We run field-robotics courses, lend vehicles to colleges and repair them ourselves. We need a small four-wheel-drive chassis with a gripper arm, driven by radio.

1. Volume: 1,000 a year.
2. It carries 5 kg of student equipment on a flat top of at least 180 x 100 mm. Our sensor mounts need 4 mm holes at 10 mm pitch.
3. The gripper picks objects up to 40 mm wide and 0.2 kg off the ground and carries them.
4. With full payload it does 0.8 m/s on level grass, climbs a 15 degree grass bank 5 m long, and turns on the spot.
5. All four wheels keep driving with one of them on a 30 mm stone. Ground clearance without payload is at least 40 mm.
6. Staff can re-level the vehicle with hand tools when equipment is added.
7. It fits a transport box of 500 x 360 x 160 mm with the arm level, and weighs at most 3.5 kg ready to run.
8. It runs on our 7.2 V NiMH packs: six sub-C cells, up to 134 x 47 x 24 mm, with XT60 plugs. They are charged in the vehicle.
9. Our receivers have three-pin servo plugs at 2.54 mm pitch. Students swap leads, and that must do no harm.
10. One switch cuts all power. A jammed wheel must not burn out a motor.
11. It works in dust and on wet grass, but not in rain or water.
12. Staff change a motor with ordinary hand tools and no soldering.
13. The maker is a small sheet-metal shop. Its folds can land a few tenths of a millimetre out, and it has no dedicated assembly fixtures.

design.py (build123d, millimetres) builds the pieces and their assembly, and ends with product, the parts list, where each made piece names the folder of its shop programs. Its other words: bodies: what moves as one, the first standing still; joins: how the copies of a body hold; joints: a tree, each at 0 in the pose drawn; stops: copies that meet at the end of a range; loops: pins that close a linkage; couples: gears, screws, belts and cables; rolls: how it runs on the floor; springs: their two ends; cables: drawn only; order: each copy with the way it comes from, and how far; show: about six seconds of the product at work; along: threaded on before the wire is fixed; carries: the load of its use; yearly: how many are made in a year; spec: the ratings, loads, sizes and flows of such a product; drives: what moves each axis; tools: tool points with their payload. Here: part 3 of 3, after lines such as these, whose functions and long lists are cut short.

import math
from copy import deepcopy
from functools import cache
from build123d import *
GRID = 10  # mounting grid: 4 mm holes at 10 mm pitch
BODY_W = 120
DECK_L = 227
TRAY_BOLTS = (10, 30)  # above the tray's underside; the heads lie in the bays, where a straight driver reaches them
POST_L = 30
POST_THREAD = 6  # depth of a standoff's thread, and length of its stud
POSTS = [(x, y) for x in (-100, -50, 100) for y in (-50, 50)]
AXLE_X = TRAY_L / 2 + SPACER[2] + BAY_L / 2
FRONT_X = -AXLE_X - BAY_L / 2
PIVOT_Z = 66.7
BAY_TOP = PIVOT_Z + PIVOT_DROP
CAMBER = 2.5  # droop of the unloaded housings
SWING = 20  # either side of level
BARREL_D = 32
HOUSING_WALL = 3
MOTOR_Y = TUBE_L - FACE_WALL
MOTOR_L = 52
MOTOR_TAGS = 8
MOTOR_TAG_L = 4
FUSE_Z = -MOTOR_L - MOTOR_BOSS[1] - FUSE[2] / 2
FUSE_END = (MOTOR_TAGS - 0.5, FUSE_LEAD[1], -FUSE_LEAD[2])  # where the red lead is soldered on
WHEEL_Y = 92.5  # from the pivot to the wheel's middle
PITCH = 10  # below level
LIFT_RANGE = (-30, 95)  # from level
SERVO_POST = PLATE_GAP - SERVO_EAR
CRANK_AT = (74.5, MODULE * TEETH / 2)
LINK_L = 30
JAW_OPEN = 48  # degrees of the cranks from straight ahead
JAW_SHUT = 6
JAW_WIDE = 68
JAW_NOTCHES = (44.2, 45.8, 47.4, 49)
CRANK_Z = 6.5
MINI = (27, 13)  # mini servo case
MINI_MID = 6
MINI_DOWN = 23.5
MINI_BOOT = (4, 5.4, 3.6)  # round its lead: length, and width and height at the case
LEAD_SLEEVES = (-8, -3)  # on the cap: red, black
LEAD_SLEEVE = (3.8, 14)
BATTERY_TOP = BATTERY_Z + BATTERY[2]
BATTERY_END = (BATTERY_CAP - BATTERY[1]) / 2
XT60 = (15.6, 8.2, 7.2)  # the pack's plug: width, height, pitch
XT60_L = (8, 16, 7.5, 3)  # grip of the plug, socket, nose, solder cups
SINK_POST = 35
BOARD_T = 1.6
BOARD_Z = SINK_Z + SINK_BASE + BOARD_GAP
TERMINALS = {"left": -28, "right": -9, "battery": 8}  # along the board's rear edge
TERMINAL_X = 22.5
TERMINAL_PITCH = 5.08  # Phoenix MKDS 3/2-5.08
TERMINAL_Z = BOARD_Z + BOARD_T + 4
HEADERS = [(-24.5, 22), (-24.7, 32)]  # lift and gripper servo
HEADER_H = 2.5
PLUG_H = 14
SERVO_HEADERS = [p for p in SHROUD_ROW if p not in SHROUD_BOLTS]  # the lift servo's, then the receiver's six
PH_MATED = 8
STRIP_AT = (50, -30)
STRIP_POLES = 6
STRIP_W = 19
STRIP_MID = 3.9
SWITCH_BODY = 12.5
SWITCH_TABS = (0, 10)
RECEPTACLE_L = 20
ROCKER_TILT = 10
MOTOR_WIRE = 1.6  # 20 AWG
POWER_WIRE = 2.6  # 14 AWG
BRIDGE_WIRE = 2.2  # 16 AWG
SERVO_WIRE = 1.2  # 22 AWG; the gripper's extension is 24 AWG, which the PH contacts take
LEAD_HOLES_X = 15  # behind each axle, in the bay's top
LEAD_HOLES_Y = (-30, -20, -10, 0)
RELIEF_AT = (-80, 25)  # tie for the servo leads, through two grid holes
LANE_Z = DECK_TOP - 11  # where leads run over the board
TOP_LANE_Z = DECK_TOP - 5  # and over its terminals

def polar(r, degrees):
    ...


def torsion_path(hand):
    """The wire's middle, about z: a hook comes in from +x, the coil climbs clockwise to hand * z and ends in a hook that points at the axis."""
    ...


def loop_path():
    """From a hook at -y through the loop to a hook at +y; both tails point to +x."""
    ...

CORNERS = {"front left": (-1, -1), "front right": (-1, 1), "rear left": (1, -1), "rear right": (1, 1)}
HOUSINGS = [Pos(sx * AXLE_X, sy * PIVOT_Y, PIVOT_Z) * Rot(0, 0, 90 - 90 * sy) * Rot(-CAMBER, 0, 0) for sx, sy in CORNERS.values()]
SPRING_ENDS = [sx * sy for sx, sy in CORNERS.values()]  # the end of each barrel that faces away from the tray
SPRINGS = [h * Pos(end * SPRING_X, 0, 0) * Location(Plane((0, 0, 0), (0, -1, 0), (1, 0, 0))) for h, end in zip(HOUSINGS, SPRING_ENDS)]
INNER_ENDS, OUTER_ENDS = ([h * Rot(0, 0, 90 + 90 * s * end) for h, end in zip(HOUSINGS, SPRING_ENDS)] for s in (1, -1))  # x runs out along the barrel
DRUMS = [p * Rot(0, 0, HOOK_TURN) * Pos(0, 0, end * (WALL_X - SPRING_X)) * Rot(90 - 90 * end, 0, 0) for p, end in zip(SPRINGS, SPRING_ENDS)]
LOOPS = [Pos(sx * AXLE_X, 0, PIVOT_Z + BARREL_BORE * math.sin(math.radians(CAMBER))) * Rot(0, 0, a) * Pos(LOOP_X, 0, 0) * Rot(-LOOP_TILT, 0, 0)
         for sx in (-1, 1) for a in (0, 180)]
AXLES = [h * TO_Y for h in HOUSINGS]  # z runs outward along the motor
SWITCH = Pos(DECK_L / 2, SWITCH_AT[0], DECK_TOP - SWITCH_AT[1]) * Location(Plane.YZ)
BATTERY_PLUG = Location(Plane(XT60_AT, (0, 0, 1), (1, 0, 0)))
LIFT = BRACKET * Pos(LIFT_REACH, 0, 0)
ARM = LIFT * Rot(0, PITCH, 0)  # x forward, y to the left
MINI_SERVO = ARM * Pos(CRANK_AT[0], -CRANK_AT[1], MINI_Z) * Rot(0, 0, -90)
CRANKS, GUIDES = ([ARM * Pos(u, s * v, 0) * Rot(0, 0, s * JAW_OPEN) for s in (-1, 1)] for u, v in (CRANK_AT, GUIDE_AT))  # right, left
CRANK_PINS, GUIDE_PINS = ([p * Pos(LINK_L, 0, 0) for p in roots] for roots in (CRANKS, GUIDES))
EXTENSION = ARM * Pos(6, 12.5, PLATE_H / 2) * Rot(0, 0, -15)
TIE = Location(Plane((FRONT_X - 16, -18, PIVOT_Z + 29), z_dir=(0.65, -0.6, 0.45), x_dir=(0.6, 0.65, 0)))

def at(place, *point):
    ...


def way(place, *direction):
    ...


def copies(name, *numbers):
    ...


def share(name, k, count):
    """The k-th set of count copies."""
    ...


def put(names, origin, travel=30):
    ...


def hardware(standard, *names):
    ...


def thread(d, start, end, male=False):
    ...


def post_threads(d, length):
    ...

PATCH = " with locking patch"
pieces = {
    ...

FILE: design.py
    "Tyre foam": {"bought": "foam insert for a model truck tyre, polyurethane, 112 x 48 x 45", "material": "foam", "finish": "grey rubber", "grams": 8},
    "Grommet": {"bought": "rubber grommet for a 4 mm hole in 2 mm sheet, bore 2", "material": "rubber NBR", "finish": "black rubber", "grams": 0.1},
    "Tray pin": {"bought": "slotted spring pin ISO 13337 4 x 10, light duty, 8 kN", "material": "stainless spring steel 301", "finish": "stainless steel", "grams": 0.4},
    "Deck post": {"bought": "male-female hexagon standoff M3 x 30 + 6, 5.5 across flats, brass, with locking patch", "material": "brass", "finish": "nickel", "grams": 6.7,
                  "threads": [thread(3, (0, 0, 0), (0, 0, -POST_THREAD), True), post_threads(3, POST_L)[1]]},
    "Sink post": {"bought": "hexagon standoff M3 x 35, female-female, 5.5 across flats, brass", "material": "brass", "finish": "brass", "grams": 7, "threads": post_threads(3, SINK_POST)},
    "Servo post": {"bought": "hexagon standoff M2.5 x 18, female-female, 4.5 across flats, brass", "material": "brass", "finish": "brass", "grams": 2, "threads": post_threads(2.5, SERVO_POST)},
    "Servo spacer": {"bought": "round spacer M2.5 x 6, bore 2.7, outside 4.5, brass", "material": "brass", "finish": "brass", "grams": 0.5},
    "Board spacer": {"bought": "round spacer M3 x 5, bore 3.2, outside 6, nylon", "material": "PA6", "finish": "white plastic", "grams": 0.1},
    **hardware("ISO7045 M2x6" + PATCH, "Horn screw"),
    **hardware("ISO7045 M2.5x6" + PATCH, "Cheek screw"),
    **hardware("ISO7045 M2.5x8" + PATCH, "Tip screw", "Servo screw"),
    **hardware("ISO7045 M2.5x20", "Spacer screw"),
    **hardware("ISO7045 M3x6" + PATCH, "Deck screw", "Floor screw"),
    **hardware("ISO7045 M3x8" + PATCH, "Pivot screw", "Sink screw"),
    **hardware("ISO7045 M3x10" + PATCH, "Board screw"),
    **hardware("ISO7045 M3x10", "Bracket screw", "Wrist screw", "Angle screw", "Shroud screw"),
    **hardware("ISO7045 M3x12" + PATCH, "Sleeve screw"),
    **hardware("ISO7045 M3x14", "Strip screw"),
    **hardware("ISO7045 M3x14" + PATCH, "Barrel screw"),
    **hardware("ISO7045 M3x20", "Link screw"),
    **hardware("ISO7045 M4x12" + PATCH, "Wheel screw"),
    **hardware("ISO4762 M3x8", "Accessory bolt"),
    **hardware("ISO4762 M3x14", "Tray bolt", "Ear bolt"),
    **hardware("ISO7380 M3x10", "Block screw"),
    **hardware("ISO7380 M3x6" + PATCH, "Motor screw"),
    "Stop screw": {"bought": "ISO7380 M3x8 10.9" + PATCH, "material": "steel", "finish": "black zinc"},
    "Anchor screw": {"bought": "ISO7380 M4x6 10.9" + PATCH, "material": "steel", "finish": "zinc steel"},
    "Index screw": {"bought": "ISO4026 M3x6 45H" + PATCH, "material": "steel", "finish": "black zinc"},
    "Stem clip": {"bought": "DIN6799 4", "material": "stainless spring steel 301", "finish": "stainless steel"},
    "Set screw": {"bought": "ISO4026 M3x4 45H" + PATCH, "material": "steel", "finish": "zinc steel"},
    **hardware("ISO4032 M2.5", "Tip nut"),
    **hardware("ISO4032 M3", "Post nut"),
    **hardware("ISO10511 M2.5", "Spacer nut"),
    **hardware("ISO10511 M3", "Tray nut", "Ear nut", "Strip nut", "Accessory nut", "Bracket nut", "Angle nut", "Link nut"),
    **hardware("ISO7089 M3", "Link washer"),
}

LEFT, RIGHT, FORWARD, BACK, ABOVE, BELOW = [0, -1, 0], [0, 1, 0], [-1, 0, 0], [1, 0, 0], [0, 0, 1], [0, 0, -1]
ARM_UP, ARM_DOWN, ARM_FRONT = way(ARM, 0, 0, 1), way(ARM, 0, 0, -1), way(ARM, 1, 0, 0)
HANDS = ("right", "left")
TORSION_SPRINGS = [f"{'Left' if end > 0 else 'Right'}-hand spring-{k // 2 + 1}" for k, end in enumerate(SPRING_ENDS)]


def pivot_sets(*numbers):
    return [c for name in ("Link screw", "Link washer", "Link nut") for c in copies(name, *numbers)]


def halves(k):
    """A corner's upper and lower half, each with its two buffers."""
    pair = [(f"{name}-{k + 1}", share("Stop buffer", 2 * k + i, 2)) for i, name in enumerate(("Housing half", "Mirrored half"))]
    return pair[::-SPRING_ENDS[k]]


bodies = {"chassis": ["Battery tray-1"], "rocker": ["Switch rocker-1"]}
joins, joints, stops, springs, drives = [], [], [], [], []
for k, (corner, housing) in enumerate(zip(CORNERS, HOUSINGS)):
    n, end = k + 1, SPRING_ENDS[k]
    bodies[f"{corner} housing"] = [*(f"{name}-{n}" for name in ("Housing half", "Mirrored half", "Pivot", "Spring pivot", "Pivot bush", "Pivot screw", "Gearmotor", "Motor fuse")),
                                   *(c for name in ("Ear bolt", "Ear nut", "Motor screw", "Barrel screw", "Sleeve screw") for c in share(name, k, 2)), *share("Stop buffer", k, 4)]
    bodies[f"{corner} wheel"] = [f"{name}-{n}" for name in ("Gearmotor shaft", "Wheel adapter", "Rim", "Tyre", "Tyre foam", "Wheel screw")] + share("Set screw", k, 2)
    joins += [[f"Tyre-{n}", f"Rim-{n}", "glue"], *([pad, half, "glue"] for half, pads in halves(k) for pad in pads),
              [f"Stem clip-{n}", f"Spring drum-{n}", "snap"], [f"Motor fuse-{n}", f"Gearmotor-{n}", "glue"]]  # the fuse with heat-conducting silicone; its lead is soldered in the tag
    joints += [{"name": f"{corner} swing", "type": "hinge", "on": "chassis", "moves": f"{corner} housing", "at": at(housing), "axis": way(housing, 1, 0, 0),
                "range": [CAMBER - SWING, CAMBER + SWING], "lifted": True},
               {"name": f"{corner} wheel", "type": "hinge", "on": f"{corner} housing", "moves": f"{corner} wheel", "at": at(housing, 0, WHEEL_Y, 0),
                "axis": way(housing, 0, -CORNERS[corner][1], 0)}]
    stops += [{"joint": f"{corner} swing", "at": CAMBER + s * SWING, "between": [pad, f"Stop block-{n}"]} for s, pad in zip((1, -1), share("Stop buffer", 2 * k, 2)[::-end])]
    springs.append({"copy": TORSION_SPRINGS[k], "from": ["chassis", at(SPRINGS[k], *torsion_path(end) @ 1)], "to": [f"{corner} housing", at(SPRINGS[k], *torsion_path(end) @ 0)]})
    drives.append({"joint": f"{corner} wheel", "by": [f"Gearmotor-{n}", f"Gearmotor shaft-{n}"], "rated": 0.27, "peak": 1.08, "speed": 960, "brake": False})

for k, place in enumerate(LOOPS):
    ends = sorted((at(place, *loop_path() @ t) for t in (0, 1)), key=lambda p: p[1])
    axle = ("front", "rear")[k // 2]
    springs.append({"copy": f"Loop spring-{k + 1}", "from": [f"{axle} left housing", ends[0]], "to": [f"{axle} right housing", ends[1]]})

bodies |= {
    "arm": ["Lift servo-1", "End block-1", "Gripper plate-1", "Gripper servo-1", "Extension plug-1", *share("Servo screw", 0, 8), *share("Servo post", 0, 4), *share("Block screw", 0, 4),
            *(c for name in ("Side plate", "Wrist angle", "Wrist screw", "Angle screw", "Angle nut", "Servo spacer", "Spacer screw", "Spacer nut") for c in copies(name, 1, 2))],
    "right crank": ["Drive crank-1", "Gripper horn-1", *copies("Horn screw", 1, 2), "Finger bush-4", *pivot_sets(7)],
    "left crank": ["Idle crank-1", "Link-1", "Plate bush-1", "Finger bush-1", *pivot_sets(1, 4)],
    **{f"{hand} guide": [*copies("Link", 2 + k, 4 + k), f"Plate bush-{2 + k}", f"Finger bush-{2 + k}", *pivot_sets(2 + k, 5 + k)] for k, hand in enumerate(HANDS)},
    **{f"{hand} finger": [*share("Finger", k, 2), f"Tip screw-{k + 1}", f"Tip nut-{k + 1}"] for k, hand in enumerate(HANDS)},
}
# The extension's plug is held by tape, and the other plugs by the spring of their contacts
joins += [["Main switch-1", "Deck-1", "snap"], ["Thermal pad-1", "Heat sink-1", "glue"], ["Battery cap-1", "Battery-1", "glue"],
          ["Extension plug-1", "Side plate-1", "glue"], ["Relief tie-1", "Axle bay-1", "tie"],
          *([pad, "Battery-1", "glue"] for pad in share("Battery pad", 0, 4)),
          *([part, "Controller board-1", "solder"] for part in (*share("Servo header", 0, len(SERVO_HEADERS)), "Gripper header-1", *share("Board terminal", 0, 3))),
          *([pin, wall, "press"] for side in (0, 1) for pin in share("Tray pin", side, 2) for wall in ("Battery tray-1", f"Axle bay-{side + 1}")),
          *([plug, "Main switch-1", "press"] for plug in share("Switch plug", 0, 2)), ["Battery plug-1", "Battery socket-1", "press"],
          ["Servo plug-1", "Servo header-1", "press"], ["Gripper plug-1", "Gripper header-1", "press"]]
GRIP_RANGE = [JAW_OPEN - JAW_WIDE, JAW_OPEN - JAW_SHUT]
joints += [
    {"name": "lift", "type": "hinge", "on": "chassis", "moves": "arm", "at": at(LIFT), "axis": RIGHT, "range": [a + PITCH for a in LIFT_RANGE]},
    {"name": "grip", "type": "hinge", "on": "arm", "moves": "right crank", "at": at(CRANKS[0], 0, 0, CRANK_Z), "axis": ARM_UP, "range": GRIP_RANGE},
    {"name": "left crank", "type": "hinge", "on": "arm", "moves": "left crank", "at": at(CRANKS[1]), "axis": ARM_UP},
    *({"name": f"{hand} guide", "type": "hinge", "on": "arm", "moves": f"{hand} guide", "at": at(p), "axis": ARM_UP} for hand, p in zip(HANDS, GUIDES)),
    *({"name": f"{hand} finger", "type": "hinge", "on": f"{hand} crank", "moves": f"{hand} finger", "at": at(p), "axis": ARM_UP} for hand, p in zip(HANDS, CRANK_PINS)),
    {"name": "main switch", "type": "hinge", "on": "chassis", "moves": "rocker", "at": at(SWITCH, 0, 0, 1), "axis": way(SWITCH, 0, 1, 0), "range": [-2 * ROCKER_TILT, 0],
     "holds_by": ["Switch rocker-1", "Main switch-1"]},
]
drives += [{"joint": "lift", "by": ["Lift servo-1", "Lift horn-1"], "rated": 0.45, "peak": 1.3, "speed": 300, "brake": False},
           {"joint": "grip", "by": ["Gripper servo-1", "Gripper horn-1"], "rated": 0.1, "peak": 0.3, "speed": 300, "brake": False}]


def hang_steps(k):
    """A corner's upper half takes its pivots, spring and stop, and is screwed into the bay."""
    n, ((half, buffers), _) = k + 1, halves(k)
    up, down, outer, inner = way(HOUSINGS[k], 0, 0, 1), way(HOUSINGS[k], 0, 0, -1), way(OUTER_ENDS[k], 1, 0, 0), way(INNER_ENDS[k], 1, 0, 0)
    return [{"group": f"spring {n}", "steps": [put(f"Spring pivot-{n}", up), put(f"Spring drum-{n}", outer), put(f"Stem clip-{n}", way(DRUMS[k], -1, 0, 0), 10), put(TORSION_SPRINGS[k], outer)]},
            {"group": f"stop {n}", "steps": [put(f"Pivot-{n}", up), put(f"Stop block-{n}", inner)]},
            {"group": f"upper half {n}", "steps": [put(half, up), put(buffers, down), put(f"@spring {n}", down), put(f"@stop {n}", down),
                                                   put([f"{name}-{2 * n - 1}" for name in ("Barrel screw", "Sleeve screw")], up)]},
            put(f"@upper half {n}", BELOW, 60), put(share("Stop screw", k, 2), inner, 12), put(f"Pivot bush-{n}", inner, 10), put(f"Pivot screw-{n}", inner, 12),
            put(f"Index screw-{n}", outer, 12), put(f"Anchor screw-{n}", outer, 12)]


def close_steps(k):
    """The motor takes its fuse and is laid in, and the lower half closes the housing."""
    n, (_, (half, buffers)) = k + 1, halves(k)
    up, down = way(HOUSINGS[k], 0, 0, 1), way(HOUSINGS[k], 0, 0, -1)
    return [{"group": f"lower half {n}", "steps": [put(half, down), put(buffers, up)]},
            {"group": f"motor {n}", "steps": [put([f"Gearmotor-{n}", f"Gearmotor shaft-{n}"], down),
                                              {"put": [f"Motor fuse-{n}"], "path": [way(AXLES[k], -2, 0, 0), way(AXLES[k], 0, 0, -10)]}]},
            put(f"@motor {n}", down), put(f"@lower half {n}", down), put([f"{name}-{2 * n}" for name in ("Barrel screw", "Sleeve screw")], down),
            put(share("Motor screw", k, 2), way(AXLES[k], 0, 0, 1)), put(share("Ear bolt", k, 2), up), put(share("Ear nut", k, 2), down)]


def into_bay(name, along, rise):
    """From the bay's open side, over the barrels."""
    return {"put": [name], "path": [move for move in ([along, 0, 0], [0, 0, rise], [0, BODY_W, 0]) if any(move)]}


def bay_steps(side):
    """The bay is the jig for its two housings."""
    posts, (a, b) = [n + 1 for n, (x, y) in enumerate(POSTS) if (x > 0) == side], (2 * side, 2 * side + 1)
    steps = [put(f"Axle bay-{side + 1}", ABOVE), put(share("Grommet", side, len(LEAD_HOLES_Y)), ABOVE), put(copies("Deck post", *posts), ABOVE), put(copies("Post nut", *posts), BELOW, 50)]
    if side:
        steps += [put(["Terminal strip-1", *share("Terminal contact", 0, STRIP_POLES)], ABOVE), put(copies("Strip screw", 1, 2), ABOVE), put(copies("Strip nut", 1, 2), BELOW, 50)]
    else:
        steps += [put("Accessory bolt-1", FORWARD), put("Accessory nut-1", BACK, 10)]
    return [*steps, *hang_steps(a), *hang_steps(b), put(share("Loop spring", side, 2), BELOW), *close_steps(a), *close_steps(b)]


gripper_steps = [
    {"group": "gripper base", "steps": [put("Gripper plate-1", ARM_UP), put(copies("Spacer screw", 1, 2), ARM_UP), put(copies("Servo spacer", 1, 2), ARM_DOWN),
                                        put("Gripper servo-1", ARM_DOWN), put(copies("Spacer nut", 1, 2), ARM_DOWN, 10), put("Gripper horn-1", ARM_UP)]},
    put("End block-1", ARM_UP), put(copies("Wrist angle", 1, 2), ARM_FRONT), put(copies("Wrist screw", 1, 2), ARM_FRONT), put("@gripper base", ARM_FRONT),
    put(copies("Angle screw", 1, 2), ARM_UP), put(copies("Angle nut", 1, 2), ARM_DOWN),
    put(copies("Plate bush", 1, 2, 3), ARM_UP), put("Drive crank-1", ARM_UP), put(copies("Horn screw", 1, 2), ARM_UP),
    put("Idle crank-1", ARM_UP), put(copies("Link", 4, 5), ARM_UP), put(share("Link screw", 0, 7), ARM_UP), put(share("Finger bush", 0, 4), ARM_DOWN),
    put(copies("Finger", 2, 4), ARM_DOWN), put(copies("Finger", 1, 3), ARM_DOWN), put(copies("Tip screw", 1, 2), ARM_UP), put(copies("Tip nut", 1, 2), ARM_DOWN),
    put(share("Link washer", 0, 7), ARM_DOWN), put(copies("Link", 1, 2, 3), ARM_DOWN), put(share("Link nut", 0, 7), ARM_DOWN),
]
arm_steps = [
    {"group": "gripper", "steps": gripper_steps},
    put("Side plate-2", RIGHT), put(share("Servo post", 0, 4), LEFT), put(share("Servo screw", 1, 4), RIGHT), put(["Lift servo-1", "Lift horn-1", "Idler disc-1"], LEFT, 60),
    put("Side plate-1", LEFT), put(share("Servo screw", 0, 4), LEFT), put("@gripper", ARM_FRONT), put(share("Block screw", 0, 2), LEFT), put(share("Block screw", 1, 2), RIGHT),
]
order = [
    {"group": "front bay", "steps": [*bay_steps(0), put("Arm bracket-1", FORWARD), put(copies("Bracket screw", 1, 2), FORWARD, 70),
                                     *(into_bay(nut, 18, 6) for nut in copies("Bracket nut", 1, 2))]},
    {"group": "rear bay", "steps": bay_steps(1)}, {"group": "arm", "steps": arm_steps},
    {"group": "board", "steps": [put("Controller board-1", ABOVE), put([*share("Servo header", 0, len(SERVO_HEADERS)), "Gripper header-1", *share("Board terminal", 0, 3)], ABOVE),
                                 put("Header shroud-1", ABOVE), put(share("Shroud screw", 0, 2), BELOW)]},
    {"group": "controller", "steps": [put("Heat sink-1", ABOVE), put(["Thermal pad-1", *share("Board spacer", 0, 4)], ABOVE), put("@board", ABOVE), put(share("Board screw", 0, 4), ABOVE)]},
    {"group": "battery", "steps": [put(["Battery-1", "Battery cap-1"], ABOVE), put(share("Battery pad", 0, 2), BELOW), put(share("Battery pad", 1, 2), ABOVE)]},
    {"group": "deck", "steps": [put("Deck-1", ABOVE), put(["Main switch-1", "Switch rocker-1"], BACK), put(share("Switch plug", 0, 2), FORWARD)]},
    *({"group": f"{corner} wheel", "steps": [put(f"Rim-{k + 1}", ABOVE), *(put(f"{name}-{k + 1}", way(AXLES[k], 0, 0, 1), 70) for name in ("Tyre foam", "Tyre"))]}
      for k, corner in enumerate(CORNERS)),
    put("Battery tray-1", ABOVE),
    *(step for side, out, inward in ((0, FORWARD, BACK), (1, BACK, FORWARD)) for step in (
        put(share("Tray pin", side, 2), out), put(f"Tray spacer-{side + 1}", out), put(("@front bay", "@rear bay")[side], out),
        *(into_bay(bolt, 18 * out[0], TRAY_BOLTS[1] - z) for bolt, z in zip(share("Tray bolt", side, 2), TRAY_BOLTS)), put(share("Tray nut", side, 2), inward, 8))),
    put(share("Sink post", 0, 4), ABOVE, 50), put(share("Floor screw", 0, 4), BELOW), put("@battery", ABOVE, 50),
    put("@controller", ABOVE), put(share("Sink screw", 0, 4), ABOVE), put("Battery socket-1", ABOVE), put("Battery plug-1", FORWARD, 10),
    put("@arm", FORWARD, 40), put(share("Cheek screw", 0, 3), LEFT), put(share("Cheek screw", 1, 3), RIGHT),
    put(["Servo plug-1", "Gripper plug-1"], ABOVE), put("Extension plug-1", ARM_UP), {"put": ["Cable tie-1", "Relief tie-1"], "in_place": "tied"},
    put("@deck", ABOVE), put(share("Deck screw", 0, len(POSTS)), ABOVE),
    *(step for k, (corner, a) in enumerate(zip(CORNERS, AXLES)) for step in (
        put(f"Wheel adapter-{k + 1}", way(a, 0, 0, 1)), put(share("Set screw", k, 2), way(a, 1, 0, 0), 10), put(f"@{corner} wheel", way(a, 0, 0, 1), 40), put(f"Wheel screw-{k + 1}", way(a, 0, 0, 1), 45))),
]


def course(*points):
    """(body, point) or (body, point, direction); where no direction is given the lead runs on smoothly."""
    spots = [Vector(p[1]) for p in points]
    heading = lambda k: ((spots[k] - spots[k - 1]).normalized() + (spots[k + 1] - spots[k]).normalized()).normalized()
    return [(p[0], spots[k], Vector(p[2]) if len(p) > 2 else heading(k)) for k, p in enumerate(points)]


def lead(d, colour, *points):
    return {"d": d, "finish": f"{colour} plastic", "through": [[body, [round(v, 2) for v in spot], [round(v, 3) for v in heading]] for body, spot, heading in course(*points)]}


def ribbon(colours, across, *points):
    """Three cores side by side; at the first point they lie along across, under the deck they lie flat."""
    side, hand, rows = Vector(across), 0, []
    for body, spot, heading in course(*points):
        level = Vector(ABOVE).cross(heading)
        if spot.X >= -DECK_L / 2 and level.length:
            hand = hand or math.copysign(1, level.dot(side))
            side = level * hand
        side = (side - heading * side.dot(heading)).normalized()
        rows.append((body, spot, side, heading))
    return [lead(SERVO_WIRE, colour, *((body, spot + side * SERVO_WIRE * k, heading) for body, spot, side, heading in rows)) for k, colour in zip((-1, 0, 1), colours)]


def fixed(x, y, z, *direction):
    return "chassis", (x, y, z), *direction


def on_arm(u, v, w, *direction):
    return "arm", at(ARM, u, v, w), *(way(ARM, *d) for d in direction)


def motor_lead(k, wire):
    """From the motor through the barrel's notch and the bay's top to the strip. Wire 0 is plus and starts at the fuse, wire 1 at the other tag."""
    (corner, (sx, sy)), h = list(CORNERS.items())[k], HOUSINGS[k]
    n, side, x = sy + 1 + wire, 1 - 2 * wire, sx * AXLE_X + LEAD_HOLES_X
    hole, y, mouth, inward = LEAD_HOLES_Y[n], POLES[2 + n], MOUTH_OUT, way(h, 0, -1, 0)
    ends = ((FUSE_END[0], FUSE_END[1], FUSE_Z + FUSE_END[2]), (-0.75, -0.6, -0.25)), ((-MOTOR_TAGS, 0, -MOTOR_L - MOTOR_TAG_L), (0.9, 0, -0.4))
    start = [(f"{corner} housing", at(AXLES[k] * Pos(0, 0, MOTOR_Y), *ends[wire][0]), way(AXLES[k], *ends[wire][1])),
             *((f"{corner} housing", at(h, side * 0.9, wall - BARREL_D / 2, 0), inward) for wall in (HOUSING_WALL, 0)),
             fixed(sx * AXLE_X + sy * (side + 2), 4 * sy, PIVOT_Z + 13, ABOVE), fixed(x, hole, BAY_TOP - 4, ABOVE), fixed(x, hole, BAY_TOP, ABOVE)]
    if sx > 0:
        rest = [fixed(x - 8, y + 4, BAY_TOP + 8, FORWARD), fixed(mouth, y, MOUTH_Z - 0.8, FORWARD)]
    else:
        rest = [fixed(x + 26, y + 3, TOP_LANE_Z, BACK), fixed(mouth - 3, y, TOP_LANE_Z, BACK), fixed(mouth + 8, y, (TOP_LANE_Z + MOUTH_Z) / 2, BELOW), fixed(mouth, y, MOUTH_Z + 0.8, FORWARD)]
    return lead(MOTOR_WIRE, ("red", "black")[wire], *start, *rest)


def to_header(n, dy, dz):
    """From the loose tie above the bracket, under the deck's front flange, round a bight and through the relief tie to its plug on the board.
    The bight holds 45 mm of slack; over the lift's range the lift servo's lead draws 32 of it, the gripper's 13."""
    (x, y), z, top = HEADERS[n], BAY_TOP + 5 + dz, PLUG_TOPS[n]
    return [("chassis", at(TIE, 0, dz, 0), way(TIE, 0, 0, 1)), fixed(-DECK_L / 2, dy, BAY_TOP + 2.5 + dz, (0.95, -0.1, 0.25)),
            fixed(-88, -30, z, BACK), fixed(-77, -19, z, RIGHT), fixed(-88, -5, z), fixed(-100, 12, z, RIGHT),
            fixed(*RELIEF_AT, BAY_TOP + SERVO_WIRE * (n + 0.5), BACK), fixed(-52, y, LANE_Z - 5), fixed(x - 5, y, top + 5, BACK), fixed(x, y, top, BELOW)]


POLES = [STRIP_AT[1] + GRID * (k - (STRIP_POLES - 1) / 2) for k in range(STRIP_POLES)]  # battery -, +; left motors +, -; right motors +, -
SCREWS = [y + s * TERMINAL_PITCH / 2 for y in TERMINALS.values() for s in (-1, 1)]  # left +, -; right +, -; battery -, +
MOUTH_Z, MOUTH_IN, MOUTH_OUT = BAY_TOP + STRIP_MID, STRIP_AT[0] - STRIP_W / 2, STRIP_AT[0] + STRIP_W / 2
PLUG_TOPS = [BOARD_Z + BOARD_T + height for height in (HEADER_H + PLUG_H, PH_MATED)]
TABS = [at(SWITCH, x, 0, -SWITCH_BODY - RECEPTACLE_L) for x in SWITCH_TABS]
PLUG_CUPS, SOCKET_CUPS = ([at(BATTERY_PLUG, s * XT60[2] / 2, 0, z) for s in (1, -1)] for z in (-XT60_L[0] - XT60_L[3], XT60_L[1] + XT60_L[3]))  # +, -
SERVO_CORES, EXTENSION_CORES = ("orange", "red", "brown"), ("white", "red", "black")

# Rail 7.2 V, 30 A: battery with its own fuse link - XT60 plug - main switch (30 A, on push-on receptacles) - strip poles 1, 2 - board J1. The switch cuts all drives.
#   The pack is charged in place through its own plug, which is pulled from the left side; the chassis is then dead.
#   Left wheels, 2 x 6.6 A: fuse F1 10 A - shunt with amplifier U3 - MOSFET bridge for 14 A - J2 - strip poles 3, 4 - a red and a black lead to each motor.
#   Right wheels, 2 x 6.6 A: fuse F2 10 A - shunt with amplifier U4 - MOSFET bridge for 14 A - J3 - strip poles 5, 6 - a red and a black lead to each motor.
#   The controller divides each shunt's reading by the duty, which gives the motors' current. It holds a side to 13 A, allows 3.5 A for good, and cuts it at 400 A2s above that:
#   a turn on the spot with 5 kg (6 A) may last 17 s; one wheel jammed at full throttle is cut after 18 s, at 80% after 45 s, with its winding under 110 C.
#   Each motor has a PTC fuse of its own in its red lead, bonded to its rear bearing. At 60 C that holds 1.9 A (the motor is rated 1.65), at 85 C it trips at 2.3 A at the latest:
#   it opens on a wheel jammed at 50 to 70%, with the winding at about 130 C, and resets as it cools. Below that a jammed winding stays under 130 C.
# Rail 5 V, 3 A, through fuse F3 4 A from converter U1: controller U2, the receiver's headers J6 to J11, and both servos, each with its own potentiometer and driver.
#   Lift servo, 2 A: header J4, three cores. It has the receiver headers' pin-out, and its pulses pass a 1k resistor, so a receiver's lead put on it does no harm.
#   Gripper servo, 0.8 A: shunt with amplifier U5 - keyed JST PH header J5 (2 A), an extension with a PH plug, and three cores.
#   The controller closes the jaws until that servo draws 0.27 A (its rating), or 0.55 A for a heavy piece, for two minutes at most; it never leaves it stalled.
# There are no brakes or encoders; the bridges short the motors to stop them.
cables = [
    *(lead(POWER_WIRE, colour, fixed(x, BATTERY_END, BATTERY_TOP, ABOVE), fixed(x, BATTERY_END, BATTERY_TOP + LEAD_SLEEVE[1], ABOVE), fixed(*cup, BACK))
      for colour, x, cup in zip(("red", "black"), LEAD_SLEEVES, PLUG_CUPS)),
    # both leads of the switch are long enough for the deck to be laid behind the robot
    lead(POWER_WIRE, "red", fixed(*SOCKET_CUPS[0], BACK), fixed(66, -50, TOP_LANE_Z), fixed(84, -56, LANE_Z + 4, BACK), fixed(95, -45, LANE_Z + 2, RIGHT), fixed(82, -35, LANE_Z, FORWARD),
         fixed(71, -25, LANE_Z - 2, RIGHT), fixed(*TABS[0], BACK)),
    lead(POWER_WIRE, "red", fixed(*TABS[1], FORWARD), fixed(70, 6, LANE_Z - 3, RIGHT), fixed(82, 18, LANE_Z, BACK), fixed(95, 5, LANE_Z + 5, LEFT), fixed(93, -22, LANE_Z + 5, LEFT),
         fixed(82, -40, BAY_TOP + 12), fixed(MOUTH_OUT, POLES[1], MOUTH_Z, FORWARD)),
    lead(POWER_WIRE, "black", fixed(*SOCKET_CUPS[1], BACK), fixed(MOUTH_OUT, -42, LANE_Z - 1, BACK), fixed(MOUTH_OUT + 10, -48.5, BAY_TOP + 12), fixed(MOUTH_OUT, POLES[0], MOUTH_Z, FORWARD)),
    lead(POWER_WIRE, "red", fixed(MOUTH_IN, POLES[1], MOUTH_Z, FORWARD), fixed(31, -38, BAY_TOP + 11, (0, 0.7, 0.7)), fixed(34, -18, LANE_Z - 1, RIGHT), fixed(34, -1, LANE_Z - 6, (0, 0.9, -0.4)),
         fixed(TERMINAL_X, SCREWS[5], TERMINAL_Z, FORWARD)),
    lead(POWER_WIRE, "black", fixed(MOUTH_IN, POLES[0], MOUTH_Z, FORWARD), fixed(20, -63, BAY_TOP + 7, FORWARD), fixed(9, -56, BATTERY_TOP + 12, (0, 0.7, -0.7)), fixed(19, -48, BATTERY_TOP + 4, BACK),
         fixed(28, -41, BAY_TOP + 1, (0, 0.5, 0.9)), fixed(27, -33, BAY_TOP + 16), fixed(29, -16, LANE_Z + 1, RIGHT), fixed(31, -3, LANE_Z - 5, (0, 0.8, -0.6)), fixed(TERMINAL_X, SCREWS[4], TERMINAL_Z, FORWARD)),
    *(lead(BRIDGE_WIRE, ("red", "black")[k % 2], fixed(TERMINAL_X, SCREWS[k], TERMINAL_Z, BACK), fixed(MOUTH_IN, POLES[k + 2], MOUTH_Z, BACK)) for k in range(4)),
    *(motor_lead(k, wire) for k in range(4) for wire in (0, 1)),
    *ribbon(SERVO_CORES, ARM_UP, on_arm(-11, -16, 0, (-1, 0, 0)), on_arm(-20, -17, 0.5), fixed(FRONT_X - 16, 3, PIVOT_Z + 22), fixed(FRONT_X - 22, -9, PIVOT_Z + 22), *to_header(0, -27, -1)),
    *ribbon(SERVO_CORES, way(ARM, 1, 0, 0), ("arm", at(MINI_SERVO, MINI_MID - MINI[0] / 2 - MINI_BOOT[0], 0, 4 - MINI_DOWN), LEFT), on_arm(64, 10, -35), on_arm(48, 9, -35), on_arm(39, 4, -22),
            on_arm(39.3, 0, 8, (0, 0, 1)), on_arm(31, 5, 19), ("arm", at(EXTENSION, 15, 0, 2.5), way(EXTENSION, -1, 0, 0))),
    *ribbon(EXTENSION_CORES, RIGHT, ("arm", at(EXTENSION, -15, 0, 2.5), way(EXTENSION, -1, 0, 0)), fixed(FRONT_X - 30, -16, PIVOT_Z + 27), *to_header(1, -29, 1)),
]

product = {
    "name": "Four-wheel chassis with gripper arm",
    "yearly": 1000,
    "pieces": pieces,
    "bodies": bodies,
    "joins": joins,
    "joints": joints,
    "stops": stops,
    "loops": [{"between": [f"{hand} guide", f"{hand} finger"], "at": at(p), "axis": ARM_UP} for hand, p in zip(HANDS, GUIDE_PINS)],
    "couples": [{"follows": "left crank", "drive": "grip", "ratio": -1, "between": ["Idle crank-1", "Drive crank-1"]}],
    "rolls": {"along": FORWARD, "wheels": [[f"{corner} wheel", f"Tyre-{k + 1}"] for k, corner in enumerate(CORNERS)]},
    "springs": springs,
    "drives": drives,
    # 0.2 kg takes up to 0.2 N m, two thirds of its peak, and is for short carries on smooth ground.
    "tools": [{"on": "Gripper plate-1", "at": at(ARM, CRANK_AT[0] + polar(LINK_L, JAW_OPEN)[0] + sum(JAW_NOTCHES) / len(JAW_NOTCHES), 0, 0), "payload_kg": 0.2}],
    "cables": cables,
    "order": order,
    "show": [
        {"move": {"roll": 160, "grip": GRIP_RANGE[0], "lift": LIFT_RANGE[0] + PITCH}, "seconds": 1.5},
        {"move": {"grip": GRIP_RANGE[1] - 6}, "seconds": 0.7},
        {"move": {"lift": 90}, "seconds": 1},
        {"move": {"roll": 80, "front left swing": 16, "rear right swing": 16}, "seconds": 0.8},
        {"move": {"roll": 0, "front left swing": 0, "rear right swing": 0}, "seconds": 0.8},
        {"move": {"lift": 0}, "seconds": 1},
        {"move": {"grip": 0}, "seconds": 0.5},
    ],
    "carries": [{"on": ["Deck-1"], "newtons": 49}],
    "spec": {"size": [445, 310, 140], "grams": 1910 + 250 + 390 + 130, "volts": 7.2},
}
